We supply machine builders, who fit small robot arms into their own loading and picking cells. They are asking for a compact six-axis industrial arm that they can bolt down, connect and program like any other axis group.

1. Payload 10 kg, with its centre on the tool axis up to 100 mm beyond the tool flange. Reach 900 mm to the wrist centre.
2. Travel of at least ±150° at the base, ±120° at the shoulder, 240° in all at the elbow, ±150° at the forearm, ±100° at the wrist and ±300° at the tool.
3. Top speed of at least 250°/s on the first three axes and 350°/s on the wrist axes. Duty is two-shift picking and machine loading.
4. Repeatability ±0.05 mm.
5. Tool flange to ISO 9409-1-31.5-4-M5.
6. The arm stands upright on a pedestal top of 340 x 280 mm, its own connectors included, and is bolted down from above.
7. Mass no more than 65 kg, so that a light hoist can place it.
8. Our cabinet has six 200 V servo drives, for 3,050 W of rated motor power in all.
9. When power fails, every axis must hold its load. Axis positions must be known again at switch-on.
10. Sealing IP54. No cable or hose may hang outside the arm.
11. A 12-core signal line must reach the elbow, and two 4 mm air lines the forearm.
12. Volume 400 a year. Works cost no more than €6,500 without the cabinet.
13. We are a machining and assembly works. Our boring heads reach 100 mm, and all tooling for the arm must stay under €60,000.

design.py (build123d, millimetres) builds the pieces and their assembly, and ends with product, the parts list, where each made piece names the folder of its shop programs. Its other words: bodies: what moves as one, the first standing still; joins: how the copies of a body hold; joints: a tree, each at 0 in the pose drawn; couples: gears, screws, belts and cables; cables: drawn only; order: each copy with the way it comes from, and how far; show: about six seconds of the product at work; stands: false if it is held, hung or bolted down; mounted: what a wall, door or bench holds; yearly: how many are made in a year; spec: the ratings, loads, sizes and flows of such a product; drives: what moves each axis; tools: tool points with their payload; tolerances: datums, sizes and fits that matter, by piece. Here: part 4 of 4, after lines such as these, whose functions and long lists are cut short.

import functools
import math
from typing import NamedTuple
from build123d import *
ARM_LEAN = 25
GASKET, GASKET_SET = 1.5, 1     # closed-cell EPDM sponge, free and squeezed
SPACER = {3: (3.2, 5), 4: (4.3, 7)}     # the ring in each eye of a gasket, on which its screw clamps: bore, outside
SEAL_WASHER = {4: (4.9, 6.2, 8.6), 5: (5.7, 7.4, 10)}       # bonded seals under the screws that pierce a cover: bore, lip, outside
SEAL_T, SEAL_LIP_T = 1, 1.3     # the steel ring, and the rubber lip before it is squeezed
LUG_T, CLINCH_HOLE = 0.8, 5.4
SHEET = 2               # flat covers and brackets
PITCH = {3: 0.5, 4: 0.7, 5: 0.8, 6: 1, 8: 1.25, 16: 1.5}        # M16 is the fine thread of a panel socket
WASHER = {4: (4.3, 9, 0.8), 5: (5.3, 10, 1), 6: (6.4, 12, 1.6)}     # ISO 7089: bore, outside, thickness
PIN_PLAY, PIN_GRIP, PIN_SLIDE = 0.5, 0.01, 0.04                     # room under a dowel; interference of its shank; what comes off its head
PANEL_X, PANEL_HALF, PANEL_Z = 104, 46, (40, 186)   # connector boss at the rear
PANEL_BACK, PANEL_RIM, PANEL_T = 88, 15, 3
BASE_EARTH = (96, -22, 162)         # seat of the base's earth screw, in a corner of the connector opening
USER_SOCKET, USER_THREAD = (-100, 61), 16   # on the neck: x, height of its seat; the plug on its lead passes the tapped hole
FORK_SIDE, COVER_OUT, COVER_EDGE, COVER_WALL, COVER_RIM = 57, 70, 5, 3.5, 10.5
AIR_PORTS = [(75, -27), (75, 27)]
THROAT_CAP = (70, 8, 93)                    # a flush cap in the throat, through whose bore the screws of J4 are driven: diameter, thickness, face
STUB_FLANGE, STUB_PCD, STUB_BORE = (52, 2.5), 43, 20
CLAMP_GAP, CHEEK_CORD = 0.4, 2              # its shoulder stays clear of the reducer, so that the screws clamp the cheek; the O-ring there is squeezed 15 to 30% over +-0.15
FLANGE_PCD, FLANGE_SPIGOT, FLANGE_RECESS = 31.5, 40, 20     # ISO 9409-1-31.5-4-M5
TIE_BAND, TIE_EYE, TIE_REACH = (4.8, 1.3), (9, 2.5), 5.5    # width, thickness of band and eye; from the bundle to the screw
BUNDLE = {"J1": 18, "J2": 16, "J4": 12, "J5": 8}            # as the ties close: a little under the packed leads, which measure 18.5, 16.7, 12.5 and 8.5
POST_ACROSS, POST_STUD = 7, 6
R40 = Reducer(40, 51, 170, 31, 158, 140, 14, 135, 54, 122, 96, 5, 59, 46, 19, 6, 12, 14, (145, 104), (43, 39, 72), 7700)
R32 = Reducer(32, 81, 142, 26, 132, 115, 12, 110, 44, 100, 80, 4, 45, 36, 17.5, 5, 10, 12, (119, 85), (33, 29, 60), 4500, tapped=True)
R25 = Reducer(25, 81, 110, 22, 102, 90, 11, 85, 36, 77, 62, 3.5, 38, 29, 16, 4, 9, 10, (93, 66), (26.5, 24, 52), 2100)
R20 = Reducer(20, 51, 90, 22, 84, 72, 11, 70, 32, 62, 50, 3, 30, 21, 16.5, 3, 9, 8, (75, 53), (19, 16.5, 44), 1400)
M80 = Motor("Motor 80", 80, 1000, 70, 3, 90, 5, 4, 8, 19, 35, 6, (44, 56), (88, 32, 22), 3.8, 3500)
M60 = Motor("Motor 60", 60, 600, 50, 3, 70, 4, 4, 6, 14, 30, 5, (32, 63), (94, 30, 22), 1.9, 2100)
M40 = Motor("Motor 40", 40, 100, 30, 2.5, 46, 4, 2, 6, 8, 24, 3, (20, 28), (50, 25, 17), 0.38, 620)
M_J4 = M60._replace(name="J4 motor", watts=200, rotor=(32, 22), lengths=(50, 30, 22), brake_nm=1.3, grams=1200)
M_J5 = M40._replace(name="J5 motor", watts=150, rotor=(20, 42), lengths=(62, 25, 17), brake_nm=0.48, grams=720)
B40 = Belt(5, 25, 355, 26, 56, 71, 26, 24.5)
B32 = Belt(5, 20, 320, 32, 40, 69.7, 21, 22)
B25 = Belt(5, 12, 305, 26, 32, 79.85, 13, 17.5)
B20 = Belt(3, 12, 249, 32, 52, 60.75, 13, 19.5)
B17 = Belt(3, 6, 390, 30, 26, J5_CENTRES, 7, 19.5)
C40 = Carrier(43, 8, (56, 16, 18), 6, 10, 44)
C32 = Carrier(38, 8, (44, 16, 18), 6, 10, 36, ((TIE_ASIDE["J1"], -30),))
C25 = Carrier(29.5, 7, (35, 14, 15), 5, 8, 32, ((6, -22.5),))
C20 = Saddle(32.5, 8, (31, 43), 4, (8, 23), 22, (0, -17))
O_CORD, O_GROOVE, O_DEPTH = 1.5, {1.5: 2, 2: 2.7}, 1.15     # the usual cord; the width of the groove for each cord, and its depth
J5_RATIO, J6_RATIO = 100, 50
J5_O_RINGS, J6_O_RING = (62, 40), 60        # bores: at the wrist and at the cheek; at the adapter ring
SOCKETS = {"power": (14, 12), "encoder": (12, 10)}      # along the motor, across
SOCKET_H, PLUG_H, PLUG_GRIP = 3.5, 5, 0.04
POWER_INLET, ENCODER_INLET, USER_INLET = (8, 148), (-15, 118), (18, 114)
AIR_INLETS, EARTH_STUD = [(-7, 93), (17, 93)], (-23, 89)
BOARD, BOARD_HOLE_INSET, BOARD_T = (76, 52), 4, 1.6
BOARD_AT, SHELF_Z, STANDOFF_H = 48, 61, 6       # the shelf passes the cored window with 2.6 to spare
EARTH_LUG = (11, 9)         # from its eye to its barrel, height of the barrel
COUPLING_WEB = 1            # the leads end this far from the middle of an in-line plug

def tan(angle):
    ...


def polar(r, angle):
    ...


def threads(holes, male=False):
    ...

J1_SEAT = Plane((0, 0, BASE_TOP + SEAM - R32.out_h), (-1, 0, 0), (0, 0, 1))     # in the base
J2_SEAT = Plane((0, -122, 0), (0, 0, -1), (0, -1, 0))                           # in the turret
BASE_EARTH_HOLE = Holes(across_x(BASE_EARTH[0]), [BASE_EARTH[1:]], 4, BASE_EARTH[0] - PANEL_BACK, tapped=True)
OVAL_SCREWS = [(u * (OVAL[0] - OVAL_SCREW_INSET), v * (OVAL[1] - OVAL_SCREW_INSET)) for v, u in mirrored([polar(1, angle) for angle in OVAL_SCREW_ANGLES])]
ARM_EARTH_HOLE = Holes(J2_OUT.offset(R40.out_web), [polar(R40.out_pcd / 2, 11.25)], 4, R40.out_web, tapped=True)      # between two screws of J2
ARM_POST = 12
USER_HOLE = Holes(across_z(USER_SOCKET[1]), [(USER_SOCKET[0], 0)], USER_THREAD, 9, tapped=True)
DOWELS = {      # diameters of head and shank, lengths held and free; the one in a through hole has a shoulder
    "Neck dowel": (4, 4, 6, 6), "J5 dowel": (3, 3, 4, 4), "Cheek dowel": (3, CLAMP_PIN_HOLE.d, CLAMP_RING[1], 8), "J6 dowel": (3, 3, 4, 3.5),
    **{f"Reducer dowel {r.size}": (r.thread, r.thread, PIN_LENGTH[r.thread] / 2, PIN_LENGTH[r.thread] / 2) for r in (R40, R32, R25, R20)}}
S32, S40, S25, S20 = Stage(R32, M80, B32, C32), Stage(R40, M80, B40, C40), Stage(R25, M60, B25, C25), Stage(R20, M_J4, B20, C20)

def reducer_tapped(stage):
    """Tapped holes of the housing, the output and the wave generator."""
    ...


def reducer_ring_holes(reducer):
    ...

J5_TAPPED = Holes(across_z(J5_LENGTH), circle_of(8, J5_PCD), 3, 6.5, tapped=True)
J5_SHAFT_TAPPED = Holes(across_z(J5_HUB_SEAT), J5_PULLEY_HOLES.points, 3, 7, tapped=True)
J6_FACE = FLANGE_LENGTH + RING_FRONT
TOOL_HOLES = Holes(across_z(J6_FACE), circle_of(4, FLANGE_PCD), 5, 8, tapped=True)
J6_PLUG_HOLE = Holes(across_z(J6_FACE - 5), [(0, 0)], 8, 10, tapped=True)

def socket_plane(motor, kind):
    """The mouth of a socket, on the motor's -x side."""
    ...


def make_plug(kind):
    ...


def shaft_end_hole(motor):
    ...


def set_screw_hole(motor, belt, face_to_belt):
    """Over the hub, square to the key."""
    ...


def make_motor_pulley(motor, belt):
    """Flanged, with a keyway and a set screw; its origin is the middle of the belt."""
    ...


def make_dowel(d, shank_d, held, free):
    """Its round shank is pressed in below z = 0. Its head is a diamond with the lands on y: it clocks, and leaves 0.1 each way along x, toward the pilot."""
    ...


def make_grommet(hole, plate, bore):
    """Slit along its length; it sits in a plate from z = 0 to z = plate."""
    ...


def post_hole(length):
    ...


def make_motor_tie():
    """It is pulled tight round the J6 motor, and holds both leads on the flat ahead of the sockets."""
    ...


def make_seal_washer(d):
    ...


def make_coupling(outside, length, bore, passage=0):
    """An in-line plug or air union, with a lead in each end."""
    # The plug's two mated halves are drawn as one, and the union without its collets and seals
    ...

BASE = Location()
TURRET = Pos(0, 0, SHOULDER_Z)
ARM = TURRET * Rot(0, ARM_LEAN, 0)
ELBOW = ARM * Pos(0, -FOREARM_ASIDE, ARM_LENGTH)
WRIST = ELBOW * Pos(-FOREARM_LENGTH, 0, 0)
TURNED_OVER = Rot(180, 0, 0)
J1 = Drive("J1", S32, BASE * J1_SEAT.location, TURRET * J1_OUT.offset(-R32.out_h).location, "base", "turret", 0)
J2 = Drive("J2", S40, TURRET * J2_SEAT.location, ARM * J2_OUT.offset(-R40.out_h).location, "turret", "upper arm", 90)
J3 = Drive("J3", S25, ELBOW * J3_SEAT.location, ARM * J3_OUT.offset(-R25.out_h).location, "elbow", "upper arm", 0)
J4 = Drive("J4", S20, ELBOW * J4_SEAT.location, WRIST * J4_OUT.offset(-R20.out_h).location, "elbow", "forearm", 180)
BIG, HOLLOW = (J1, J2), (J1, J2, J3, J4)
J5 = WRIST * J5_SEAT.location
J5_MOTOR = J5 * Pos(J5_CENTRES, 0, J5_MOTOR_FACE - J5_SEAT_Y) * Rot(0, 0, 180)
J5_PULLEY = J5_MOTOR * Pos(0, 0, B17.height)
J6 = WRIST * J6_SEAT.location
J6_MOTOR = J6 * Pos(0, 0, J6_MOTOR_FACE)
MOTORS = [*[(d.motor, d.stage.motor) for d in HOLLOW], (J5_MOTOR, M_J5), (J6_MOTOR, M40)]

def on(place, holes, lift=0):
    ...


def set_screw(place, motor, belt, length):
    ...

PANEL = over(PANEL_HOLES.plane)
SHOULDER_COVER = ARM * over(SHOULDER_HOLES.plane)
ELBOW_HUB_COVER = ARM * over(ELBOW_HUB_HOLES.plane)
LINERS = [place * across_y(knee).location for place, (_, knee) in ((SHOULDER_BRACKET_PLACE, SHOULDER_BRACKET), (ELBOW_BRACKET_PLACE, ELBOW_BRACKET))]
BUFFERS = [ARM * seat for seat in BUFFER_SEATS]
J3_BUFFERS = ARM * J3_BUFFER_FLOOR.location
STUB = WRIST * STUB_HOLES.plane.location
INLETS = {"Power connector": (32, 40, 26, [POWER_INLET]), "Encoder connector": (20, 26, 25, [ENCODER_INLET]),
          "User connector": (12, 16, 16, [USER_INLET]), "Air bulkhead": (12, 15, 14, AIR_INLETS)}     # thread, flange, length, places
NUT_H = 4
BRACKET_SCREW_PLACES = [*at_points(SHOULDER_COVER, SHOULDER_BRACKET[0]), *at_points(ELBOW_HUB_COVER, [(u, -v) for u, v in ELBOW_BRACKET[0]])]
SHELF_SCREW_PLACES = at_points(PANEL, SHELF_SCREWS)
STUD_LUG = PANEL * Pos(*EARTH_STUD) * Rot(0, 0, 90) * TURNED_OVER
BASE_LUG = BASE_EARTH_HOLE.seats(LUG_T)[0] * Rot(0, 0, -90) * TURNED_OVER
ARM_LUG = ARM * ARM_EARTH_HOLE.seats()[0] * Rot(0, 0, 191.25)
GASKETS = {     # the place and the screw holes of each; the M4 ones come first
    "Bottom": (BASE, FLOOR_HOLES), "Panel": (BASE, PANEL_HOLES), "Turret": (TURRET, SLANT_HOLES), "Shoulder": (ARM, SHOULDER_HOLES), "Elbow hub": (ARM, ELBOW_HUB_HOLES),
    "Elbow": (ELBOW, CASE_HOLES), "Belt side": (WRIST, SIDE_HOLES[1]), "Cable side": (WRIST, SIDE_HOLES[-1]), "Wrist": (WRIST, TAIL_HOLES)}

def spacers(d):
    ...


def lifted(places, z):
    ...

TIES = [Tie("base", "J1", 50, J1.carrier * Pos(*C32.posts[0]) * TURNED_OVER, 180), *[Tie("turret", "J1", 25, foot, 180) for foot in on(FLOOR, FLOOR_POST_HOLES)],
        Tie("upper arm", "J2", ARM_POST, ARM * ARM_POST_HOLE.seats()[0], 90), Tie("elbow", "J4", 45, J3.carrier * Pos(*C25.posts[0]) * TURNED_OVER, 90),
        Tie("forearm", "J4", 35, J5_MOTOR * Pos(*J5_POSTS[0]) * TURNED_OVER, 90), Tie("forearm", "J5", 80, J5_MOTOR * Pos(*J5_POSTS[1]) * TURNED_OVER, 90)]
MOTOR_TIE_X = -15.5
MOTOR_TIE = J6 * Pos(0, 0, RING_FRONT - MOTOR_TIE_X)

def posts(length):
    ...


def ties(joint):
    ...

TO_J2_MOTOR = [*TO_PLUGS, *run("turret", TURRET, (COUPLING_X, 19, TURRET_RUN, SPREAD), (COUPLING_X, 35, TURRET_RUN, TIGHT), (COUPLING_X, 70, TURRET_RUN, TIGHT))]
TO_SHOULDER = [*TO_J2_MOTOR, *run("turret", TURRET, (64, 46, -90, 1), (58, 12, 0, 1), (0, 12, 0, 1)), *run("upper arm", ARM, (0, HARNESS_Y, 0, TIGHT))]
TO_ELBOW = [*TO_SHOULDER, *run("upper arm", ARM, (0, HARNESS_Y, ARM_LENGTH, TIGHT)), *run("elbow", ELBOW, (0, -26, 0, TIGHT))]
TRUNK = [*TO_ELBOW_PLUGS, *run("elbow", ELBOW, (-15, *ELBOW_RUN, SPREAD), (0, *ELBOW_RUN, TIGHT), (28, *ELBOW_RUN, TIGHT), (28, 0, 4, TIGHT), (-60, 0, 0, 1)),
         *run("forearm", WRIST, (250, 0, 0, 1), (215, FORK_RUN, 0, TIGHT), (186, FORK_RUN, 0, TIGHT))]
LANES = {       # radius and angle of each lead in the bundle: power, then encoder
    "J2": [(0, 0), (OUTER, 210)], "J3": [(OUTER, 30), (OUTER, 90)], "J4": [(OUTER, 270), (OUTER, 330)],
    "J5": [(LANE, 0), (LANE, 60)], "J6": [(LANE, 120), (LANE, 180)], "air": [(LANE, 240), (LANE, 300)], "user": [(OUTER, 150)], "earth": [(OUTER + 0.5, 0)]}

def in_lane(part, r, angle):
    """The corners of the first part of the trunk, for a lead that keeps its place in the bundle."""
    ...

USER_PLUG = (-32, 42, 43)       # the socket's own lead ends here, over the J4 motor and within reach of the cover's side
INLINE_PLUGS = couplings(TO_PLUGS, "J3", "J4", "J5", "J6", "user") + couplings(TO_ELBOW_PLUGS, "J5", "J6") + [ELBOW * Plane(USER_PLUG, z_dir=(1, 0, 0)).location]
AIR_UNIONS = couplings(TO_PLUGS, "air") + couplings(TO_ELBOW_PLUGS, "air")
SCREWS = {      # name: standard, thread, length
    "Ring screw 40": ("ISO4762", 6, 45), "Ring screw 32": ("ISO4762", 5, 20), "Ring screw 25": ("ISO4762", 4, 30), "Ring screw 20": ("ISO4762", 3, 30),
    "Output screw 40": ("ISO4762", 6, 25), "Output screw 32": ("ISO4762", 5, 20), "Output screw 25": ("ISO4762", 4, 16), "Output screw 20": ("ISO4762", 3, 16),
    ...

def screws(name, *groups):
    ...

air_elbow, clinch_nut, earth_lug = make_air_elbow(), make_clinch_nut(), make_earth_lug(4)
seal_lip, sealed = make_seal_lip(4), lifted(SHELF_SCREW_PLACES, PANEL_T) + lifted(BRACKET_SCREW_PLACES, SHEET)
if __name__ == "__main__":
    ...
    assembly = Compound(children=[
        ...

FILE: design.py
        *screws("Set screw M3, thread lock", [set_screw(J5_PULLEY, M_J5, B17, 5)]),  # Set screw M3, thread lock
        *[place * socket_plane(motor, "power").location * make_plug("power") for place, motor in MOTORS],  # Power plug
        *[place * socket_plane(motor, "encoder").location * make_plug("encoder") for place, motor in MOTORS],  # Encoder plug
        *spacers(4),  # Spacer ring M4
        *spacers(3),  # Spacer ring M3
        *[place * make_seal_washer(4) for place in sealed],  # Sealing washer M4
        *[place * seal_lip for place in sealed],  # Sealing lip M4
        *[place * TURNED_OVER * clinch_nut for place in lifted(SHELF_SCREW_PLACES + BRACKET_SCREW_PLACES, -SHEET)],  # Clinch nut
        *[place * earth_lug for place in (BASE_LUG, ARM_LUG)],  # Earth lug M4
        *screws("Earth screw", on(BASE, BASE_EARTH_HOLE, LUG_T), on(ARM, ARM_EARTH_HOLE, LUG_T)),  # Earth screw
        # the harness: the ties and the J3 grommet grip it; the other grommets and the forks only guide it, so that it twists over a longer run
        J1.carrier * make_grommet(C32.hole, C32.plate, C32.hole - 6),  # J1 grommet-1
        J2.carrier * make_grommet(C40.hole, C40.plate, C40.hole - 6),  # J2 grommet-1
        J3.carrier * make_grommet(C25.hole, C25.plate, BUNDLE["J2"]),  # J3 grommet-1
        J4.carrier * make_grommet(C20.hole, C20.plate, C20.hole - 6),  # J4 grommet-1
        *posts(ARM_POST),  # Tie post 12
        *posts(25),  # Tie post 25
        *posts(35),  # Tie post 35
        *posts(45),  # Tie post 45
        *posts(50),  # Tie post 50
        *posts(80),  # Tie post 80
        *ties("J1"),  # J1 harness tie
        *ties("J2"),  # J2 harness tie
        *ties("J4"),  # J4 harness tie
        *ties("J5"),  # J5 harness tie
        *screws("Tie screw, thread lock", lifted([tie.eye for tie in TIES], TIE_EYE[1])),  # Tie screw, thread lock
        MOTOR_TIE * make_motor_tie(),  # Motor tie-1
        *[place * make_coupling(11, 28, 5) for place in INLINE_PLUGS],  # In-line plug
        *[place * make_coupling(9, 26, 4, 2.5) for place in AIR_UNIONS],  # Air union
    ])


# ================================================================ the product
def made(material, finish, *names):
    return {name: {"folder": name.lower().replace(" ", "_"), "material": material, "finish": finish} for name in names}


def unit(name, *parts):
    """The parts of one bought unit: name, finish, grams and tapped holes of each."""
    return {part: {"bought": name, "material": "steel", "finish": finish, "grams": grams, "threads": [t for holes in tapped for t in threads(holes)]} for part, finish, grams, *tapped in parts}


def bought(name, material, finish, grams, **more):
    return {"bought": name, "material": material, "finish": finish, "grams": grams, **more}


def fine_thread(male, d, pitch, z0, z1):
    return [{"male": male, "d": d, "pitch": pitch, "from": [0, 0, z0], "to": [0, 0, z1]}]


def stage_pieces(stage):
    r, b, (cover, output, tube, shaft) = stage.reducer, stage.belt, reducer_tapped(stage)
    n = f"Reducer {r.size}"
    return {
        **unit(f"strain wave reducer, size {r.size}, {r.ratio - 1} to 1, hollow (SHG-2UH pattern, tapped and reamed to order), with crossed roller output bearing and lip seals",
               (f"{n} housing", "steel", round(0.48 * r.grams), cover, *[reducer_ring_holes(r)] * r.tapped), (f"{n} flexspline", "steel", round(0.02 * r.grams)),
               (f"{n} output", "blackened steel", round(0.35 * r.grams), output, tube), (f"{n} wave generator", "steel", round(0.15 * r.grams), shaft)),
        f"Seat O-ring {r.size}": {"bought": f"ORING {r.o_rings[0]}x{O_CORD}"}, f"Output O-ring {r.size}": {"bought": f"ORING {r.o_rings[1]}x{O_CORD}"},
        f"Belt {r.size}": belt_piece(b),
        **made("aluminium 6061-T6", "aluminium", f"Carrier {r.size}"), **made("aluminium 7075-T6", "aluminium", f"Pulley {r.size}"),
        **made("acetal (POM)", "white plastic", f"Guard tube {r.size}"),
    }


def dowel_piece(d, shank_d, held, free):
    return bought(f"diamond locating pin, hardened, head {d - PIN_SLIDE:g} x {free:g}, shank {shank_d} p6 x {held:g}", "steel", "steel", round(make_dowel(d, shank_d, held, free).volume * 0.00785, 2))


def belt_piece(b):
    return bought(f"toothed belt {b.length}-{b.pitch}M-{b.width}, {b.pitch} mm pitch, glass cord", "rubber CR", "black rubber", round(b.length * b.width * b.pitch / 1200))


def motor_pieces(m):
    n = m.name
    return unit(f"AC servo motor {m.watts} W 200 V, frame {m.frame}, 3000 rpm (6000 at most), with shaft seal, 24 V spring brake {m.brake_nm} N m and 23-bit multi-turn absolute encoder",
                (f"{n} stator", "dark grey paint", round(0.55 * m.grams)), (f"{n} rotor", "steel", round(0.22 * m.grams), shaft_end_hole(m)),
                (f"{n} brake", "black paint", round(0.19 * m.grams)), (f"{n} encoder", "#b3261e plastic", round(0.04 * m.grams)))


def pulley_piece(m, b):
    return bought(f"flanged timing pulley {b.pitch}M, {b.motor_teeth} teeth, bore {m.shaft_d} with keyway", "aluminium", "aluminium",
                  round(make_motor_pulley(m, b).volume * 0.0027), threads=threads(set_screw_hole(m, b, 0)))


def grommet_piece(hole, bore):
    return bought(f"split rubber grommet for a hole of {hole}, bore {bore}", "rubber NBR", "black rubber", round((hole ** 2 - bore ** 2) / 90))


def inlet_pieces(name, bought_as, pitch, grams):
    # Connectors, bulkheads, the user socket and the air elbows come with a seal under the flange; it and their pins are left out
    d = INLETS[name][0]
    return {name: bought(bought_as, "brass", "nickel", grams, threads=fine_thread(True, d, pitch, 0, -14)),
            f"{name} nut": bought(f"lock nut M{d}x{pitch}", "brass", "nickel", round(d / 4), threads=fine_thread(False, d, pitch, 0, NUT_H))}


WHITE = "#f1f1f1 paint"
PIECES = {
    # The castings are A356-T6, and the foam is closed-cell EPDM with an adhesive back
    **made("aluminium A356", WHITE, "Base", "Turret", "Turret cover", "Upper arm", "Elbow housing", "Elbow cover", "Forearm neck", "Forearm fork", "Belt cover", "Cable cover", "Wrist body"),
    **made("aluminium 5052-H32", WHITE, "Shoulder cover", "Elbow hub cover", "Wrist cap", "Bottom plate", "Connector plate"),
    **made("foam", "light grey rubber", "Bottom gasket", "Panel gasket", "Turret gasket", "Shoulder gasket", "Elbow hub gasket", "Elbow gasket", "Forearm gasket", "Wrist gasket"),
    **made("TPU", "#dcdcd6 plastic", "J2 stop buffer", "J3 stop buffer"),       # polyurethane, 95 Shore A
    **made("PA6", "#dcdcd6 plastic", "J3 front buffer"),
    **made("alloy steel 42CrMo4", "blackened steel", "J1 stop pin", "J1 stop block"),       # from quenched and tempered bar
    **made("aluminium 6061-T6", "aluminium", "Turret floor"),
    **made("steel DC01", "zinc steel", "Battery shelf", "Shoulder harness bracket", "Elbow harness bracket"),
    **made("mild steel S235", "zinc steel", "J5 motor plate"),
    **made("stainless steel 304", "stainless steel", "J4 shim"),
    **made("steel C45", "blackened steel", "Wrist stub", "Centring ring"),
    **made("aluminium 6061-T6", WHITE, "Adapter ring"),
    **made("aluminium 7075-T6", "aluminium", "Pulley 17"),
    **made("FR4", "green", "Battery board"),
    **stage_pieces(S40), **stage_pieces(S32), **stage_pieces(S25), **stage_pieces(S20),
    **motor_pieces(M80), **motor_pieces(M60), **motor_pieces(M_J4), **motor_pieces(M_J5), **motor_pieces(M40),
    "Motor pulley 80": pulley_piece(M80, B32), "J2 motor pulley": pulley_piece(M80, B40), "Motor pulley 60": pulley_piece(M60, B25), "J4 motor pulley": pulley_piece(M_J4, B20),
    **unit(f"strain wave reducer, size 17, {J5_RATIO} to 1, flat, 37 N m peak, with input shaft, crossed roller output bearing and lip seals",
           ("J5 reducer housing", "steel", 170, J5_TAPPED), ("J5 reducer flexspline", "steel", 15), ("J5 reducer output", "blackened steel", 220), ("J5 reducer wave generator", "steel", 85, J5_SHAFT_TAPPED)),
    **unit(f"strain wave reducer, size 17, {J6_RATIO} to 1, cup type, 44 N m peak, with crossed roller output bearing, lip seal and ISO 9409-1-31.5-4-M5 flange",
           ("J6 reducer housing", "blackened steel", 370), ("J6 reducer flexspline", "steel", 20), ("Tool flange", "blackened steel", 170, TOOL_HOLES, J6_PLUG_HOLE), ("J6 reducer wave generator", "steel", 90)),
    "Belt 17": belt_piece(B17), "J5 motor pulley": pulley_piece(M_J5, B17),
    **{name: {"bought": f"ORING {bore}x{cord}"} for name, bore, cord in zip(("J5 seat O-ring", "J5 cheek O-ring", "J6 seat O-ring"), (*J5_O_RINGS, J6_O_RING), (O_CORD, CHEEK_CORD, O_CORD))},
    "Wrist bearing outer ring": {"bought": "BEARING 6805"}, "Wrist bearing inner ring": {"bought": "BEARING 6805"},
    **{name: dowel_piece(*sizes) for name, sizes in DOWELS.items()},
    **{f"Washer M{d}": {"bought": f"ISO7089 M{d}"} for d in WASHER},
    "J1 stop buffer": bought("polyurethane buffer sleeve 19 x 13.6 x 30, 95 Shore A", "TPU", "#c9a227 plastic", 5),
    "Throat cap": bought(f"rubber-covered end cap {THROAT_CAP[0]} x {THROAT_CAP[1]}, painted", "rubber NBR", WHITE, 28),
    "Stub bush": bought(f"snap-in cable bush for a hole of {STUB_BORE}", "PA66", "black plastic", 2),
    "J1 grommet": grommet_piece(C32.hole, C32.hole - 6), "J2 grommet": grommet_piece(C40.hole, C40.hole - 6), "J3 grommet": grommet_piece(C25.hole, BUNDLE["J2"]),
    "J4 grommet": grommet_piece(C20.hole, C20.hole - 6), "Fork liner": bought(f"self-adhesive grommet strip for sheet of {SHEET}, 70 long", "rubber NBR", "black rubber", 2),
    **{f"Tie post {tie.post}": bought(f"hexagon spacer M4 x {tie.post}, male and female", "steel", "zinc steel", round(tie.post / 3),
                                      threads=[*fine_thread(True, 4, PITCH[4], 0, -POST_STUD), *threads(post_hole(tie.post))]) for tie in TIES},
    **{f"{joint} harness tie": bought(f"cable tie {TIE_BAND[0]} wide with a screw eye M4", "PA66", "black plastic", 1) for joint in BUNDLE},
    "Motor tie": bought(f"heat-stabilised cable tie {TIE_BAND[0]} wide", "PA66", "black plastic", 1),
    "In-line plug": bought("keyed, latching in-line plug and socket, 6 to 12 pins, 250 V, 9 A on the motor pins", "PA66", "black plastic", 6),
    "Air union": bought("push-in union for 4 mm tube", "PBT-GF30", "grey plastic", 3),
    **{f"Spacer ring M{d}": bought(f"spacer ring {bore} x {outside} x {GASKET_SET}", "stainless steel", "stainless steel", round(outside ** 2 / 250, 1)) for d, (bore, outside) in SPACER.items()},
    **{f"Sealing {part} M{d}": bought(f"bonded seal {bore} x {outside} x {SEAL_T}", material, finish, grams) for d, (bore, _, outside) in SEAL_WASHER.items()
       for part, material, finish, grams in (("washer", "stainless steel", "stainless steel", 0.25), ("lip", "rubber NBR", "black rubber", 0.02))},
    **{f"Earth lug M{d}": bought(f"angled crimp ring terminal M{d}, toothed, for 1.5 mm2", "copper", "nickel", 1) for d in (4, 5)},
    "Clinch nut": {"bought": "CLINCH M4"},
    "Standoff": {"bought": "STANDOFF M3x8"}, "Earth nut": {"bought": "ISO4032 M5"},
    "Power plug": bought("keyed, latching motor plug with an outlet that can be turned, 6 pins (U, V, W, earth, brake), 250 V, 9 A and 18 A for 3 s", "PBT-GF30", "black plastic", 4),
    "Encoder plug": bought("keyed, latching encoder plug with an outlet that can be turned, 7 pins (5 V, data pair, battery, screen)", "PBT-GF30", "black plastic", 3),
    **inlet_pieces("Power connector", "round panel connector M40, 37 pins, 250 V 13 A, IP67", 1.5, 110),
    **inlet_pieces("Encoder connector", "round panel connector M23, 26 pins, screened, IP67", 1.5, 50),
    **inlet_pieces("User connector", "round panel connector M12, 12 pins, 30 V 1.5 A, IP67", 1, 15),
    **inlet_pieces("Air bulkhead", "push-in bulkhead union for 4 mm tube", 1, 12),
    "User socket": bought("round panel socket M12 with a lead, thread M16x1.5, 12 pins, 30 V 1.5 A, IP67", "brass", "nickel", 16, threads=fine_thread(True, USER_THREAD, PITCH[USER_THREAD], 0, -USER_HOLE.depth)),
    "Air elbow": bought("push-in elbow M5 for 4 mm tube", "brass", "nickel", 4, threads=fine_thread(True, 5, PITCH[5], 0, -4)),
    **{name: {"bought": f"{standard} M{d}x{length}"} for name, (standard, d, length) in SCREWS.items()},
}
for name in ("Hub cover screw, thread lock", "Bracket screw, thread lock", "Forearm cover screw", "Turret cover screw", "Elbow cover screw", "Panel screw", "Cap screw", "Shelf screw", "Earth stud", "Bottom screw, thread lock"):
    PIECES[name]["finish"] = "stainless steel"
PIECES["J6 ring screw"]["finish"] = "blackened steel"


def copies(name, count=1, turn=0, first=1):
    """The names of a set of copies; turn counts the sets of the same size that came before."""
    return [f"{name}-{first + turn * count + k}" for k in range(count)]


def point(place, x=0, y=0, z=0):
    return [round(v, 3) for v in (place * Pos(x, y, z)).position]


def way(place, x=0, y=0, z=1):
    return [round(v, 6) for v in (place * Pos(x, y, z)).position - place.position]


def put(names, place, travel, x=0, y=0, z=1):
    return {"put": names, "from": way(place, x, y, z), "travel": travel}


def motor_names(k, turn=0):
    return {part: copies(f"{MOTORS[k][1].name} {part}", 1, turn) for part in ("stator", "rotor", "brake", "encoder")} | {"plugs": copies("Power plug", 1, k) + copies("Encoder plug", 1, k)}


def drive_names(d):
    """The copies of one hollow joint."""
    size, frame, k = d.stage.reducer.size, d.stage.motor.frame, HOLLOW.index(d)
    n = motor_names(k, int(d is J2)) | {part: copies(f"Reducer {size} {part}") for part in ("housing", "flexspline", "output", "wave generator")}
    n |= {part.lower(): copies(f"{part} {size}", count) for part, count in (
        ("Seat O-ring", 1), ("Output O-ring", 1), ("Ring screw", 12), ("Output screw", 16), ("Pulley", 1), ("Guard tube", 1), ("Carrier", 1), ("Carrier screw", 4), ("Belt", 1))}
    return n | {"grommet": [f"{d.name} grommet-1"], "motor screw": copies(f"Motor screw {frame}", 4, k % 2), "motor pulley": copies(f"{d.name} motor pulley" if k % 2 else f"Motor pulley {frame}"),
                "seat dowel": copies(f"Reducer dowel {size}"), "output dowel": copies(f"Reducer dowel {size}", 1, 1), "washer": copies(f"Washer M{d.stage.carrier.thread}", 4, int(d is J2)),
                "pulley screw": copies("Pulley screw, thread lock", 6, k), "tube screw": copies("Tube screw, thread lock", 3, k), "set screw": copies("Set screw M4, thread lock", 1, k)}


N = {d.name: drive_names(d) for d in HOLLOW}
N["J5"] = motor_names(4) | {part: [f"J5 reducer {part}-1"] for part in ("housing", "flexspline", "output", "wave generator")} | {
    "motor pulley": ["J5 motor pulley-1"], "set screw": ["Set screw M3, thread lock-1"], "pulley": ["Pulley 17-1"], "pulley screw": copies("J5 pulley screw, thread lock", 3), "belt": ["Belt 17-1"],
    "carrier": ["J5 motor plate-1"], "motor screw": copies("J5 motor screw", 2), "carrier screw": copies("J5 plate screw", 4), "washer": copies("Washer M4", 4, 1)}
N["J6"] = motor_names(5) | {part: [f"J6 reducer {part}-1"] for part in ("housing", "flexspline", "wave generator")} | {
    "output": ["Tool flange-1"], "carrier": ["Adapter ring-1"], "motor screw": copies("Motor screw 40", 2)}


def tie_names(k):
    """Post, tie and screw."""
    tie, so_far = TIES[k], TIES[:k + 1]
    return [f"Tie post {tie.post}-{sum(t.post == tie.post for t in so_far)}", f"{tie.joint} harness tie-{sum(t.joint == tie.joint for t in so_far)}", f"Tie screw, thread lock-{k + 1}"]


def ties_on(body):
    return [name for k, tie in enumerate(TIES) if tie.body == body for name in tie_names(k)]


def seals(d, count=1, first=1):
    return copies(f"Sealing washer M{d}", count, first=first) + copies(f"Sealing lip M{d}", count, first=first)


def rings(gasket_name):
    """The spacer rings in one gasket."""
    holes = GASKETS[gasket_name][1]
    before = [other for _, other in list(GASKETS.values())[:list(GASKETS).index(gasket_name)] if other.d == holes.d]
    return copies(f"Spacer ring M{holes.d}", len(holes.points), first=1 + sum(len(other.points) for other in before))


TURRET_COUPLINGS = copies("In-line plug", 9) + copies("Air union", 2)
ELBOW_COUPLINGS = copies("In-line plug", 5, first=10) + copies("Air union", 2, 1)


def parts(joint, *kinds):
    return [name for kind in kinds for name in N[joint][kind]]


MOTOR_PARTS, REDUCER_PARTS = ("stator", "rotor", "brake", "encoder"), ("housing", "flexspline", "output", "wave generator")
STILL = ("stator", "brake", "encoder", "plugs", "carrier", "motor screw")
FIXED_SIDE = (*STILL, "housing", "flexspline", "seat o-ring", "seat dowel", "ring screw", "grommet", "washer", "carrier screw", "belt")
DRIVEN_SIDE = ("output", "output o-ring", "output dowel", "output screw", "guard tube", "tube screw")
BODIES = {
    "base": ["Base-1", "J1 stop block-1", *copies("Stop block screw", 2), *ties_on("base"), *parts("J1", *FIXED_SIDE)],
    "turret": ["Turret-1", "Turret floor-1", *copies("Floor screw", 11), "J1 stop pin-1", "J1 stop buffer-1", "Turret gasket-1", *rings("Turret"), "Turret cover-1", *copies("Turret cover screw", len(OVAL_SCREWS)),
               *TURRET_COUPLINGS, *ties_on("turret"), *parts("J1", *DRIVEN_SIDE), *parts("J2", *FIXED_SIDE)],
    "upper arm": ["Upper arm-1", *copies("J2 stop buffer", 2), *copies("Washer M5", 2, first=5), *copies("Buffer screw, thread lock", 2), "J3 front buffer-1", "J3 stop buffer-1",
                  *ties_on("upper arm"), "Shoulder gasket-1", "Shoulder cover-1", "Shoulder harness bracket-1", "Elbow hub gasket-1", "Elbow hub cover-1",
                  "Elbow harness bracket-1", *copies("Fork liner", 2), *copies("Bracket screw, thread lock", 5), *copies("Hub cover screw, thread lock", 10), *rings("Shoulder"), *rings("Elbow hub"),
                  *copies("Clinch nut", 5, first=3), *seals(4, 5, 3), "Earth lug M4-2", "Earth screw-2", *parts("J2", *DRIVEN_SIDE), *parts("J3", *DRIVEN_SIDE)],
    "elbow": ["Elbow housing-1", *copies("J4 shim", 2), *ties_on("elbow"), "User socket-1", "Elbow gasket-1", *rings("Elbow"), "Elbow cover-1", *copies("Elbow cover screw", 6), *ELBOW_COUPLINGS,
              *parts("J3", *FIXED_SIDE), *parts("J4", *FIXED_SIDE)],
    "forearm": ["Forearm neck-1", "Forearm fork-1", "Neck dowel-1", *copies("Neck screw", 8), *copies("Forearm gasket", 2), "Belt cover-1", "Cable cover-1", *copies("Forearm cover screw", 18),
                *copies("Air elbow", 2), "Wrist stub-1", "Stub bush-1", *copies("Stub screw", 4), "Wrist bearing inner ring-1", "Centring ring-1", "Cheek dowel-1", *copies("J5 cheek screw", 8),
                *rings("Belt side"), *rings("Cable side"), "Throat cap-1", *ties_on("forearm"), "J5 cheek O-ring-1", *parts("J4", *DRIVEN_SIDE), *parts("J5", *STILL, "housing", "washer", "carrier screw", "belt")],
    "wrist": ["Wrist body-1", "Wrist gasket-1", "Wrist cap-1", *copies("Cap screw", 4), "Wrist bearing outer ring-1", *copies("J5 ring screw", 12), *copies("J6 ring screw", 12),
              *rings("Wrist"), "J5 seat O-ring-1", "J6 seat O-ring-1", "J5 dowel-1", *copies("J6 dowel", 2), "Motor tie-1", *parts("J5", "output", "flexspline"), *parts("J6", *STILL, "housing")],
    "flange": ["Grease plug-1", *parts("J6", "output", "flexspline")],
    **{f"{j} input": parts(j, "wave generator", "pulley", "pulley screw") for j in ("J1", "J2", "J3", "J4", "J5")},
    **{f"{j} rotor": parts(j, "rotor", "motor pulley", "set screw") for j in ("J1", "J2", "J3", "J4", "J5")},
    "J6 rotor": ["Shaft end screw, thread lock-1", *parts("J6", "rotor", "wave generator")],
}


def hinge(name, on_body, moves, place, span=None, z=1):
    return {"name": name, "type": "hinge", "on": on_body, "moves": moves, "at": point(place), "axis": way(place, z=z), **({"range": span} if span else {})}


# J2, J3 and J5 count forward and down. The ranges are the controller's, measured from the pose as drawn; J1 to J3 have buffered stops just beyond them.
# The forward stop of J3 holds a slow overrun at the drive's peak. Like any joint stop it doesn't keep the links apart in every pose, or at speed: the controller does.
# It slows J3 toward that end; with J4 more than 2 degrees from 0 it ends J3 at 63, before the forearm's covers reach the turret; and it keeps wrist and tool off the base.
JOINTS = [
    hinge("J1", "base", "turret", J1.seat, [-170, 170]),
    hinge("J2", "turret", "upper arm", J2.seat, [ARM_LEAN - 140, ARM_LEAN + 140]),
    hinge("J3", "upper arm", "elbow", J3.seat, [-200, 70]),
    hinge("J4", "elbow", "forearm", J4.seat, [-170, 170]),
    hinge("J5", "forearm", "wrist", J5, [-115, 115], -1),
    hinge("J6", "wrist", "flange", J6, [-360, 360]),
    *[hinge(f"{d.name} input", d.fixed, f"{d.name} input", d.seat) for d in HOLLOW], hinge("J5 input", "forearm", "J5 input", J5),
    *[hinge(f"{d.name} rotor", d.fixed, f"{d.name} rotor", d.motor) for d in HOLLOW], hinge("J5 rotor", "forearm", "J5 rotor", J5_MOTOR),
    hinge("J6 rotor", "wrist", "J6 rotor", J6_MOTOR),
]
RATIOS = {"J1": R32.ratio, "J2": R40.ratio, "J3": -R25.ratio, "J4": R20.ratio, "J5": J5_RATIO, "J6": -J6_RATIO}
COUPLES = [
    *[{"follows": "J6 rotor" if j == "J6" else f"{j} input", "drive": j, "ratio": ratio, "between": parts(j, "wave generator", "output" if j < "J5" else "flexspline"), "unit": True} for j, ratio in RATIOS.items()],
    *[{"follows": f"{j} rotor", "drive": f"{j} input", "between": parts(j, "motor pulley", "pulley"), "belt": N[j]["belt"][0]} for j in ("J1", "J2", "J3", "J4", "J5")],
]
# N m rated and peak, degrees a second. The torques are the motor's through the gearing at 70%, or the reducer's limit where that is lower;
# at J4 the drag of the sealed hollow shaft, 0.36 N m, comes off first, and 85% of the rest counts.
# The load is 10 kg with its centre up to 100 beyond the flange: level and at full reach it asks 229 of J2, 89 of J3, and 21 of J4 and J5.
# At J3 the motor gives 127 after 0.5 N m of drag and the reducer bears 113; the brake holds 189.
# The speeds are top speeds: with the full load far out, the controller lengthens the ramps to keep within the peaks.
RATINGS = {"J1": (215, 395, 280), "J2": (244, 480, 320), "J3": (113, 178, 355), "J4": (29, 60, 430), "J5": (27, 37, 400), "J6": (11, 33, 480)}
DRIVES = [{"joint": j, "by": parts(j, "stator", "rotor"), "rated": rated, "peak": peak, "speed": speed, "brake": True} for j, (rated, peak, speed) in RATINGS.items()]
# Anaerobic flange sealant closes the machined joint faces that have neither gasket nor O-ring, and the land round the screws outside each reducer's O-rings
JOINS = [
    *[[plug, socket, "press"] for j in N for plug, socket in zip(N[j]["plugs"], parts(j, "brake", "encoder"))],     # pushed home, where a latch holds them
    ["J1 stop pin-1", "Turret-1", "press"], ["J1 stop buffer-1", "J1 stop pin-1", "press"], ["Throat cap-1", "Forearm fork-1", "press"], ["Motor tie-1", "Motor 40 stator-1", "tie"],
    # Each dowel is also shut in by the next piece.
    ["Neck dowel-1", "Forearm fork-1", "press"], ["J5 dowel-1", "J5 reducer output-1", "press"], ["Cheek dowel-1", "Centring ring-1", "press"], *[[dowel, "Adapter ring-1", "press"] for dowel in copies("J6 dowel", 2)],
    *[[*parts(d.name, "seat dowel", "housing"), "press"] for d in HOLLOW],
    *[[*parts(d.name, "output dowel"), link, "press"] for d, link in zip(HOLLOW, ("Turret floor-1", "Upper arm-1", "Upper arm-1", "Forearm neck-1"))],
    ["Wrist bearing outer ring-1", "Wrist body-1", "press"], ["Stub bush-1", "Wrist stub-1", "snap"],
    ["J3 front buffer-1", "Upper arm-1", "glue"], ["J3 stop buffer-1", "Upper arm-1", "glue"],
    ["Fork liner-1", "Shoulder harness bracket-1", "glue"], ["Fork liner-2", "Elbow harness bracket-1", "glue"],
    *[[post, "Battery shelf-1", "press"] for post in copies("Standoff", 4)],        # these and the nuts are self-clinching
    *[[nut, sheet, "press"] for nut, sheet in zip(copies("Clinch nut", 7), ["Battery shelf-1"] * 2 + ["Shoulder harness bracket-1"] * 3 + ["Elbow harness bracket-1"] * 2)],
]


# ---------------------------------------------------------------- order of assembly
def reducer_group(d):
    j, long = d.name, 130
    return {"group": f"{j} reducer", "steps": [
        {"put": parts(j, *REDUCER_PARTS)}, put(parts(j, "seat o-ring"), d.seat, 40, z=-1), put(parts(j, "output o-ring"), d.seat, 20),
        put(parts(j, "seat dowel"), d.seat, 20, z=-1), put(parts(j, "pulley"), d.seat, 20, z=-1), put(parts(j, "pulley screw"), d.seat, 30, z=-1),
        put(parts(j, "guard tube"), d.seat, long), put(parts(j, "tube screw"), d.seat, 20)]}


def press_dowel(d):
    """Into the bare link, whose web lies on the anvil."""
    return put(parts(d.name, "output dowel"), d.seat, 30, z=-1)


def motor_steps(j, place):
    return {"put": parts(j, *MOTOR_PARTS)}, put(parts(j, "plugs"), place, 15, x=-1, z=0)


def carrier_steps(j, place):
    return put(parts(j, "carrier"), place, 50), put(parts(j, "motor screw"), place, 150, z=-1)


def pulley_steps(j, place):
    return put(parts(j, "motor pulley"), place, 40), put(parts(j, "set screw"), place, 20, y=1, z=0)


def tie_steps(body, travel=15):
    return [put([name], tie.foot, travel) for k, tie in enumerate(TIES) if tie.body == body for name in tie_names(k)]


def lay_belt(j):
    # The endless belt is hung on the motor's pulley on the bench. The motor goes in close to the reducer, so that the slack belt slides onto the reducer's pulley, which has no flange.
    return {"put": parts(j, "belt"), "in_place": "wound"}


def dress_carrier(d):
    return [put(parts(d.name, "grommet"), d.seat, 20, z=-1), *[put(parts(d.name, "washer"), d.seat, 45, z=-1)] * (d is not J4)]


def lock_carrier(d):
    if d is J4:
        return [{"put": copies("J4 shim", 2), "path": [way(ELBOW, 35, 0, 0), way(ELBOW, 0, 40, 0)]}, *[put(parts("J4", part), ELBOW, 40, y=1, z=0) for part in ("washer", "carrier screw")]]
    return [put(parts(d.name, "carrier screw"), d.seat, 260, z=-1)]


def fit_reducer(d):
    return [reducer_group(d), put([f"@{d.name} reducer"], d.seat, 120), put(parts(d.name, "ring screw"), d.seat, 70)]


def fit_motor(d, *moves, more=()):
    """moves: the motor's way out, in the reducer's axes."""
    j = d.name
    return [{"group": f"{j} motor", "steps": [*motor_steps(j, d.motor), *pulley_steps(j, d.motor), *carrier_steps(j, d.motor), *dress_carrier(d), *more]},
            {"put": [f"@{j} motor"], "path": [way(d.seat, *move) for move in moves]}, lay_belt(j), *lock_carrier(d)]


def lay_elbow_couplings():
    """One by one through the gaps under and over the J4 motor, the deepest first."""
    lying = [(ELBOW.inverse() * place).position for place in INLINE_PLUGS[-5:] + AIR_UNIONS[-2:]]
    return [{"put": [name], "path": [way(ELBOW, 0, 24 - p.Y, 0), way(ELBOW, 0, 0, -41 - p.Z)] * (p.Z < 0) + [way(ELBOW, 0, 110, 0)]} for name, p in sorted(zip(ELBOW_COUPLINGS, lying), key=lambda pair: pair[1].Y)]


def close(side, gasket_name, cover, screw_names, travel):
    place = GASKETS[side][0] * GASKETS[side][1].plane.location
    return [put([gasket_name], place, travel), put(rings(side), place, 10), put([cover], place, travel), put(screw_names, place, 30)]


def hub_cover_group(name, cover, place, k, count, first):
    return {"group": f"{name} cover", "steps": [
        {"put": [f"{name} harness bracket-1"]}, put(copies("Clinch nut", count, first=first + 2), place, 10, z=-1), put([f"Fork liner-{k + 1}"], LINERS[k], 30, y=1, z=0),
        put([cover], place, 20), put(seals(4, count, first + 2), place, 10), put(copies("Bracket screw, thread lock", count, first=first), place, 20)]}


ORDER = [
    {"put": ["Base-1"]},
    put(["J1 stop block-1"], BASE, 60), put(copies("Stop block screw", 2), BASE, 60),
    # The floor is screwed to J1 in the open, and then into the turret from below; the ring of J1 is screwed from below too, through the base.
    {"group": "dowelled floor", "steps": [{"put": ["Turret floor-1"]}, press_dowel(J1)]},
    {"group": "turret floor", "steps": [reducer_group(J1), {"put": ["@J1 reducer"]}, put(["@dowelled floor"], BASE, 20), put(parts("J1", "output screw"), BASE, 30), *tie_steps("turret")]},
    {"group": "turret", "steps": [{"put": ["Turret-1"]}, put(["J1 stop pin-1"], BASE, 60, z=-1), put(["@turret floor"], BASE, 100, z=-1), put(copies("Floor screw", 11), BASE, 60, z=-1),
                                  put(["J1 stop buffer-1"], BASE, 40, z=-1)]},
    put(["@turret"], BASE, 90), put(parts("J1", "ring screw"), BASE, 210, z=-1), *fit_motor(J1, (-4, 0, 0), (0, 0, -25), (-16, 0, 0), (0, 0, -210), more=tie_steps("base")),
    *fit_reducer(J2), *fit_motor(J2, (-4, 0, 0), (0, 0, -29), (-25, 0, 0), (0, 0, -260)),
    {"group": "upper arm", "steps": [
        {"put": ["Upper arm-1"]}, press_dowel(J2), press_dowel(J3), put(["J3 front buffer-1", "J3 stop buffer-1"], J3_BUFFERS, 30, z=-1),
        *[put([name], place, 30) for k, place in enumerate(BUFFERS) for name in (f"J2 stop buffer-{k + 1}", f"Washer M5-{k + 5}", f"Buffer screw, thread lock-{k + 1}")]]},
    put(["@upper arm"], J2.seat, 70), put(parts("J2", "output screw"), J2.seat, 110), put(["Earth lug M4-2"], J2.seat, 110), put(["Earth screw-2"], J2.seat, 110), *tie_steps("upper arm"),
    # Both belts of the elbow are tensioned from the cover's side, with the loose leads pushed aside, and the J4 motor goes in and out while the J3 motor and its brake stay in place.
    {"group": "elbow", "steps": [
        {"put": ["Elbow housing-1"]}, put(["User socket-1"], ELBOW, 25),
        *fit_reducer(J3), *fit_motor(J3, (-8, 0, 0), (0, 0, -220)), *tie_steps("elbow", 180),
        *fit_reducer(J4), *fit_motor(J4, (-1, 0, 0), (0, 0, -15), (130, 0, 0))]},
    put(["@elbow"], J3.seat, 60, z=-1), put(parts("J3", "output screw"), J3.seat, 110),
    {"group": "dowelled neck", "steps": [{"put": ["Forearm neck-1"]}, press_dowel(J4)]},
    {"group": "forearm", "steps": [{"put": ["Forearm fork-1"]}, put(["Neck dowel-1"], WRIST, 20, x=1, z=0), put(["@dowelled neck"], WRIST, 20, x=1, z=0), put(copies("Neck screw", 8), WRIST, 70, x=1, z=0)]},

    put(["@forearm"], J4.seat, 40), put(parts("J4", "output screw"), J4.seat, 350), put(["Throat cap-1"], J4.seat, 20),
    # The wrist slides into the fork without J6, its leads or the cheek's O-ring, which goes in afterwards through the bore of the centring ring.
    {"group": "J5 reducer", "steps": [{"put": parts("J5", *REDUCER_PARTS)}, put(["J5 dowel-1"], J5, 15, z=-1), put(["J5 seat O-ring-1"], J5, 15, z=-1)]},
    {"group": "wrist", "steps": [
        {"put": ["Wrist body-1"]}, put(["Wrist bearing outer ring-1", "Wrist bearing inner ring-1"], J5, 20, z=-1), put(["@J5 reducer"], J5, 40), put(copies("J5 ring screw", 12), J5, 30),
        *close("Wrist", "Wrist gasket-1", "Wrist cap-1", copies("Cap screw", 4), 20)]},
    put(["@wrist"], J6, 130), put(["J5 cheek O-ring-1"], J5, 20),
    {"group": "centring ring", "steps": [{"put": ["Centring ring-1"]}, put(["Cheek dowel-1"], J5, 15, z=-1)]}, put(["@centring ring"], J5, 20), put(copies("J5 cheek screw", 8), J5, 20),
    put(["Wrist stub-1"], STUB, 30), put(copies("Stub screw", 4), STUB, 20), put(["Stub bush-1"], STUB, 30),
    put(parts("J5", "pulley"), J5, 30), put(parts("J5", "pulley screw"), J5, 30),
    {"group": "J5 drive", "steps": [*motor_steps("J5", J5_MOTOR), *carrier_steps("J5", J5_MOTOR), *pulley_steps("J5", J5_MOTOR), *tie_steps("forearm")]},
    put(["@J5 drive"], J5, 130), lay_belt("J5"), put(parts("J5", "washer"), J5, 30), put(parts("J5", "carrier screw"), J5, 30),
    # The J6 leads are threaded through the stub and out of the wrist's front, plugged and tied to the motor there, and coil up as the drive goes in.
    {"group": "J6 drive", "steps": [*motor_steps("J6", J6_MOTOR), *carrier_steps("J6", J6_MOTOR), put(["J6 dowel-1"], J6, 30), put(["J6 dowel-2"], J6, 120, z=-1),
                                    put(["J6 seat O-ring-1"], J6, 40), put(parts("J6", *REDUCER_PARTS), J6, 40), put(["Shaft end screw, thread lock-1"], J6, 40), put(["Grease plug-1"], J6, 20), {"put": ["Motor tie-1"], "in_place": "tied"}]},
    put(["@J6 drive"], J6, 120), put(copies("J6 ring screw", 12), J6, 50),
    # The harness is drawn through the joints and plugged; with each joint at mid-travel its ties are pulled tight. Then the covers close.
    # The plugs, the split grommets and the ties are listed above with the pieces that they sit in
    {"put": TURRET_COUPLINGS, "path": [[22, 0, 12], [0, 0, 140], [-68, 0, 20], [0, 220, 0]]}, *lay_elbow_couplings(),
    *close("Belt side", "Forearm gasket-1", "Belt cover-1", copies("Forearm cover screw", 9), 30),
    {"group": "cable cover", "steps": [{"put": ["Cable cover-1"]}, put(copies("Air elbow", 2), J5, 15)]},
    *close("Cable side", "Forearm gasket-2", "@cable cover", copies("Forearm cover screw", 9, 1), 30),
    *close("Elbow", "Elbow gasket-1", "Elbow cover-1", copies("Elbow cover screw", 6), 30),
    hub_cover_group("Elbow", "Elbow hub cover-1", ELBOW_HUB_COVER, 1, 2, 4),
    *close("Elbow hub", "Elbow hub gasket-1", "@Elbow cover", copies("Hub cover screw, thread lock", 4, first=7), 80),
    hub_cover_group("Shoulder", "Shoulder cover-1", SHOULDER_COVER, 0, 3, 1),
    *close("Shoulder", "Shoulder gasket-1", "@Shoulder cover", copies("Hub cover screw, thread lock", 6), 80),
    *close("Turret", "Turret gasket-1", "Turret cover-1", copies("Turret cover screw", len(OVAL_SCREWS)), 40),
    {"group": "panel", "steps": [
        {"put": ["Connector plate-1"]},
        *[step for name, sizes in INLETS.items() for step in (put(copies(name, len(sizes[3])), PANEL, 25), put(copies(f"{name} nut", len(sizes[3])), PANEL, 20, z=-1))],
        put(seals(5), PANEL, 10), put(["Earth stud-1"], PANEL, 25), put(["Earth lug M5-1"], PANEL, 20, z=-1), put(["Earth nut-1"], PANEL, 20, z=-1),
        {"group": "battery", "steps": [{"put": ["Battery shelf-1"]}, put(copies("Clinch nut", 2), PANEL, 10, z=-1), put(copies("Standoff", 4), BASE, 15, z=-1),
                                       put(["Battery board-1"], BASE, 15), put(copies("Board screw", 4), BASE, 15)]},
        put(["@battery"], PANEL, 30, z=-1), put(seals(4, 2), PANEL, 10), put(copies("Shelf screw", 2), PANEL, 15)]},
    put(["Earth lug M4-1"], PANEL, 30), put(["Earth screw-1"], PANEL, 30), *close("Panel", "Panel gasket-1", "@panel", copies("Panel screw", 6), 120),
    *close("Bottom", "Bottom gasket-1", "Bottom plate-1", copies("Bottom screw, thread lock", 9), 20),
]

# ---------------------------------------------------------------- the harness
# The drives stand in the cabinet. Its two-channel stop circuit cuts the motor rails and the 24 V, so that all brakes close;
# each drive guards its motor against overload, from the current and the encoder's temperature sensor.
# Rail               Source                           Volts, amps          Reaches                       By
# motors J1, J2      cabinet, one servo drive each    200 V, 5.7 (17 peak) motor windings                power connector, 4 x 0.75 mm2
# motor J3           cabinet, servo drive             200 V, 3.9 (12 peak) motor windings                power connector, 4 x 0.5 mm2
# motors J4, J5      cabinet, one servo drive each    200 V, 1.6 (5 peak)  motor windings                power connector, 4 x 0.3 mm2
# motor J6           cabinet, servo drive             200 V, 1.1 (3 peak)  motor windings                power connector, 4 x 0.3 mm2
# brakes J1 to J6    cabinet, one brake output each   24 V, 0.3 to 0.45    brake coils                   two more cores in each motor cable
# encoders J1 to J6  the axis's drive, RS-485 input   5 V, 0.15 each       encoders                      encoder connector, three screened pairs
# encoder back-up    battery board, two lithium cells 3.6 V, 0.0003        turn counters of all six      board plug, spliced at the encoder connector; each cell is fused
# user signals       cabinet I/O                      24 V, 1.5            socket on the elbow           user connector, 12 cores
# earth              cabinet                                               plate, base and upper arm     a wire of 1.5 mm2 to a screw of its own on each
#                                                                          the other links               a core of each motor cable, through the motor's bare flange
# air                the user's valves                6 bar                two M5 ports in the forearm   bulkheads, 4 mm tubes
INLET_TAIL = PANEL_X + GASKET_SET + PANEL_T - 14


def at(body, place, *points):
    return [(body, Vector(point(place, *p))) for p in points]


def cable(d, finish, *runs):
    """Straight runs between the corners, and bends of more than three diameters' radius; each coupling on the way starts a new length."""
    corners = [corner for run in runs for corner in run]
    ways = [(b[1] - a[1]).normalized() for a, b in zip(corners, corners[1:])]
    lengths = [[(*corners[0], ways[0])]]
    for (_, last), (body, p), before, after in zip(corners, corners[1:], ways, ways[1:]):
        middle, lead = (last + p) / 2, max(3.3 * d * tan(before.get_angle(after) / 2), 2)
        if any((place.position - middle).length < 0.1 for place in INLINE_PLUGS + AIR_UNIONS):
            lengths[-1].append((body, middle - before * COUPLING_WEB, before))
            lengths.append([(body, middle + before * COUPLING_WEB, before)])
        lengths[-1] += [(body, p - before * lead, before), (body, p + after * lead, after)]
    lengths[-1].append((*corners[-1], ways[-1]))
    return [{"d": d, "finish": finish, "through": [[body, [round(v, 2) for v in p], [round(v, 4) for v in w]] for body, p, w in through]} for through in lengths]


def from_inlet(inlet, dy=0, dz=0):
    """From a connector's tail; the loop that follows lets the plate be drawn out 100 to change the cells."""
    y, z = inlet[0] + dy, inlet[1] + dz
    return at("base", BASE, (INLET_TAIL, y, z), (INLET_TAIL - 24, y, z))


def lug_end(body, lug, *approach):
    return at(body, lug * Pos(EARTH_LUG[0], 0, EARTH_LUG[1]), *approach, (0, 0, 0))


def to_plug(body, k, kind, *approach):
    """The last corners before a plug, as (along the motor, across it, out from the plug)."""
    place, motor = MOTORS[k]
    return at(body, place * socket_plane(motor, kind).offset(PLUG_H).location, *approach, (0, 0, 0))


def into_plug(body, k, kind, side, *approach):
    """The same for a plug whose outlet is turned to a side: (1, 0) is toward the motor's flange."""
    (place, motor), (length, width) = MOTORS[k], SOCKETS[kind]
    return at(body, place * socket_plane(motor, kind).offset(PLUG_H / 2).location * Pos(side[0] * length / 2, side[1] * width / 2), *approach, (0, 0, 0))


def motor_cables(k, part, power_way, encoder_way):
    power, encoder = (in_lane(part, *lane) for lane in LANES[f"J{k + 1}"]) if part else ([], [])
    return [cable((6, 6, 5, 4.5, 4.5, 4.5)[k], "orange plastic", from_inlet(POWER_INLET, *polar(8, 180 + 60 * k)), power, *power_way),
            cable(4, "green plastic", from_inlet(ENCODER_INLET, *polar(5, 180 + 60 * k)), encoder, *encoder_way)]


def to_wrist(side):
    """Round the J5 motor, through the front tie and the stub, once round the J5 axis, and under the tie on the J6 motor. side: 1 the outer lead of the coil, -1 the inner."""
    a, z, y, lane = 2.2 * side, 1.8 * side, TIES[6].middle(WRIST).Y, -(COVER_OUT - COVER_WALL - 3)
    x, r, corner, flat = -2 - a, 30 + a, 18 + 0.4 * a, -M40.frame / 2 - 2.2
    return [*at("forearm", WRIST, (168, -18, z - 29), (139, y + 3, z - 29), (126, y, z), (108, y, z), (88, lane, z), (x, lane, z - 2)),
            *at("wrist", WRIST, (x, -33, z - 2), (x, -33, r - 2), (r - 1, -33, r - 2), (r, -33, -corner), (corner, -33, -r), (-corner, -33, -r), (-32 - a, -27.5, -23), (-32 - a, flat, z), (MOTOR_TIE_X + 4, flat, z))]


EARTH_WIRE, EARTH_PIN = "#9fb93a plastic", at("base", BASE, (INLET_TAIL, *POWER_INLET))
LEADS = [
    *motor_cables(0, [], [at("base", BASE, (50, -62, 140), (2, -62, 120), (2, -46, 48)), to_plug("base", 0, "power", (0, 0, 23))],
                  [at("base", BASE, (55, -66, 110), (12, -70, 95), (2, -52, 24)), to_plug("base", 0, "encoder", (0, 0, 20))]),
    *motor_cables(1, TO_J2_MOTOR, [at("turret", TURRET, (-25, 72, -146), (-74, 39, -130)), to_plug("turret", 1, "power", (0, 0, 26))],
                  [at("turret", TURRET, (-25, 80, -138), (-66, 66, -120)), to_plug("turret", 1, "encoder", (0, 0, 18))]),
    *motor_cables(2, TO_ELBOW, [into_plug("elbow", 2, "power", (0, 1), (34, 22, 14), (0, 22, 0))], [into_plug("elbow", 2, "encoder", (0, 1), (58, 30, 14), (0, 30, 0))]),
    *motor_cables(3, TO_ELBOW, [at("elbow", ELBOW, (-22, 5, 34), (-22, 62, 34)), into_plug("elbow", 3, "power", (0, 1), (0, 28, 0))],
                  [at("elbow", ELBOW, (5, 5, 38)), into_plug("elbow", 3, "encoder", (0, 1), (7, 33, 0))]),
    *motor_cables(4, TRUNK, [into_plug("forearm", 4, "power", (1, 0), (8, 0, 0))], [into_plug("forearm", 4, "encoder", (0, 1), (30, 20, 3), (0, 20, 0))]),
    *motor_cables(5, TRUNK, [to_wrist(1), into_plug("wrist", 5, "power", (1, 0), (3.5, 0, 0))], [to_wrist(-1), into_plug("wrist", 5, "encoder", (0, 1), (19, 14, 0), (0, 14, 0))]),
    *[cable(4, "blue plastic", from_inlet(inlet), in_lane(TRUNK, *lane), at("forearm", WRIST, (170, -10, 1.3 * z), (120, -55, z), (x + 12, -55, z)))
      for inlet, lane, (x, z) in zip(AIR_INLETS, LANES["air"], AIR_PORTS)],
    cable(4.5, "grey plastic", from_inlet(USER_INLET), in_lane(TO_ELBOW, *LANES["user"][0]),
          at("elbow", ELBOW, (-3, -14, 46), (USER_PLUG[0] + 31, *USER_PLUG[1:]), (USER_PLUG[0] - 31, *USER_PLUG[1:]), (-72, 5, 36), (USER_SOCKET[0], 0, 36), (USER_SOCKET[0], 0, USER_SOCKET[1] - USER_HOLE.depth))),
    cable(3, "black plastic", at("base", BASE, (BOARD_AT, -21, SHELF_Z + STANDOFF_H + BOARD_T), (BOARD_AT, -21, ENCODER_INLET[1]), (INLET_TAIL, *ENCODER_INLET))),
    cable(3, EARTH_WIRE, EARTH_PIN, at("base", BASE, (INLET_TAIL - 22, *POWER_INLET)), lug_end("base", STUD_LUG, (0, 0, 22))),
    cable(3, EARTH_WIRE, EARTH_PIN, at("base", BASE, (26, 4, 142), (26, BASE_EARTH[1], 142)), lug_end("base", BASE_LUG, (0, 0, 20))),
    cable(3, EARTH_WIRE, from_inlet(POWER_INLET), in_lane(TO_SHOULDER, *LANES["earth"][0]), lug_end("upper arm", ARM_LUG, (0, 0, 20))),
]

product = {
    "name": "Compact six-axis industrial robot arm, 10 kg, 900 mm",
    "yearly": 400,
    "pieces": PIECES,
    "bodies": BODIES,
    "joins": JOINS,
    "joints": JOINTS,
    "couples": COUPLES,
    "drives": DRIVES,
    "tools": [{"on": "Tool flange-1", "at": point(J6, z=J6_FACE), "payload_kg": 10}],
    "cables": [length for lead in LEADS for length in lead],
    "order": ORDER,
    # The two pilots that are too wide for the boring head are milled to size, and gauged.
    "tolerances": {name: {"features": [{"at": point(seat.location, z=-r.seat_web / 2), "d": r.cover_d, "size": "H7"}]} for name, r, seat in (("Base", R32, J1_SEAT), ("Turret", R40, J2_SEAT))},
    "show": [
        {"move": {"J1": -50, "J2": 65, "J3": 10, "J5": 40}, "seconds": 1.2},
        {"move": {"J2": 80, "J3": 8, "J5": 27, "J6": 90}, "seconds": 0.6},
        {"move": {"J2": 30, "J3": -15, "J5": 60}, "seconds": 0.8},
        {"move": {"J1": 125, "J2": 50, "J3": -10, "J4": 90, "J5": -70, "J6": -180}, "seconds": 1.6},
        {"move": {"J2": 75, "J3": 0, "J4": 0, "J5": 40, "J6": 0}, "seconds": 0.9},
        {"move": {"J1": 0, "J2": 0, "J3": 0, "J5": 0}, "seconds": 1.2},
    ],
    "stands": False,
    "mounted": ["Base-1"],
    "spec": {"grams": 58000, "volts": 200, "watts": 3050, "ip": 54, "mates": [["Tool flange-1", f"PCD {FLANGE_PCD}"]]},
}
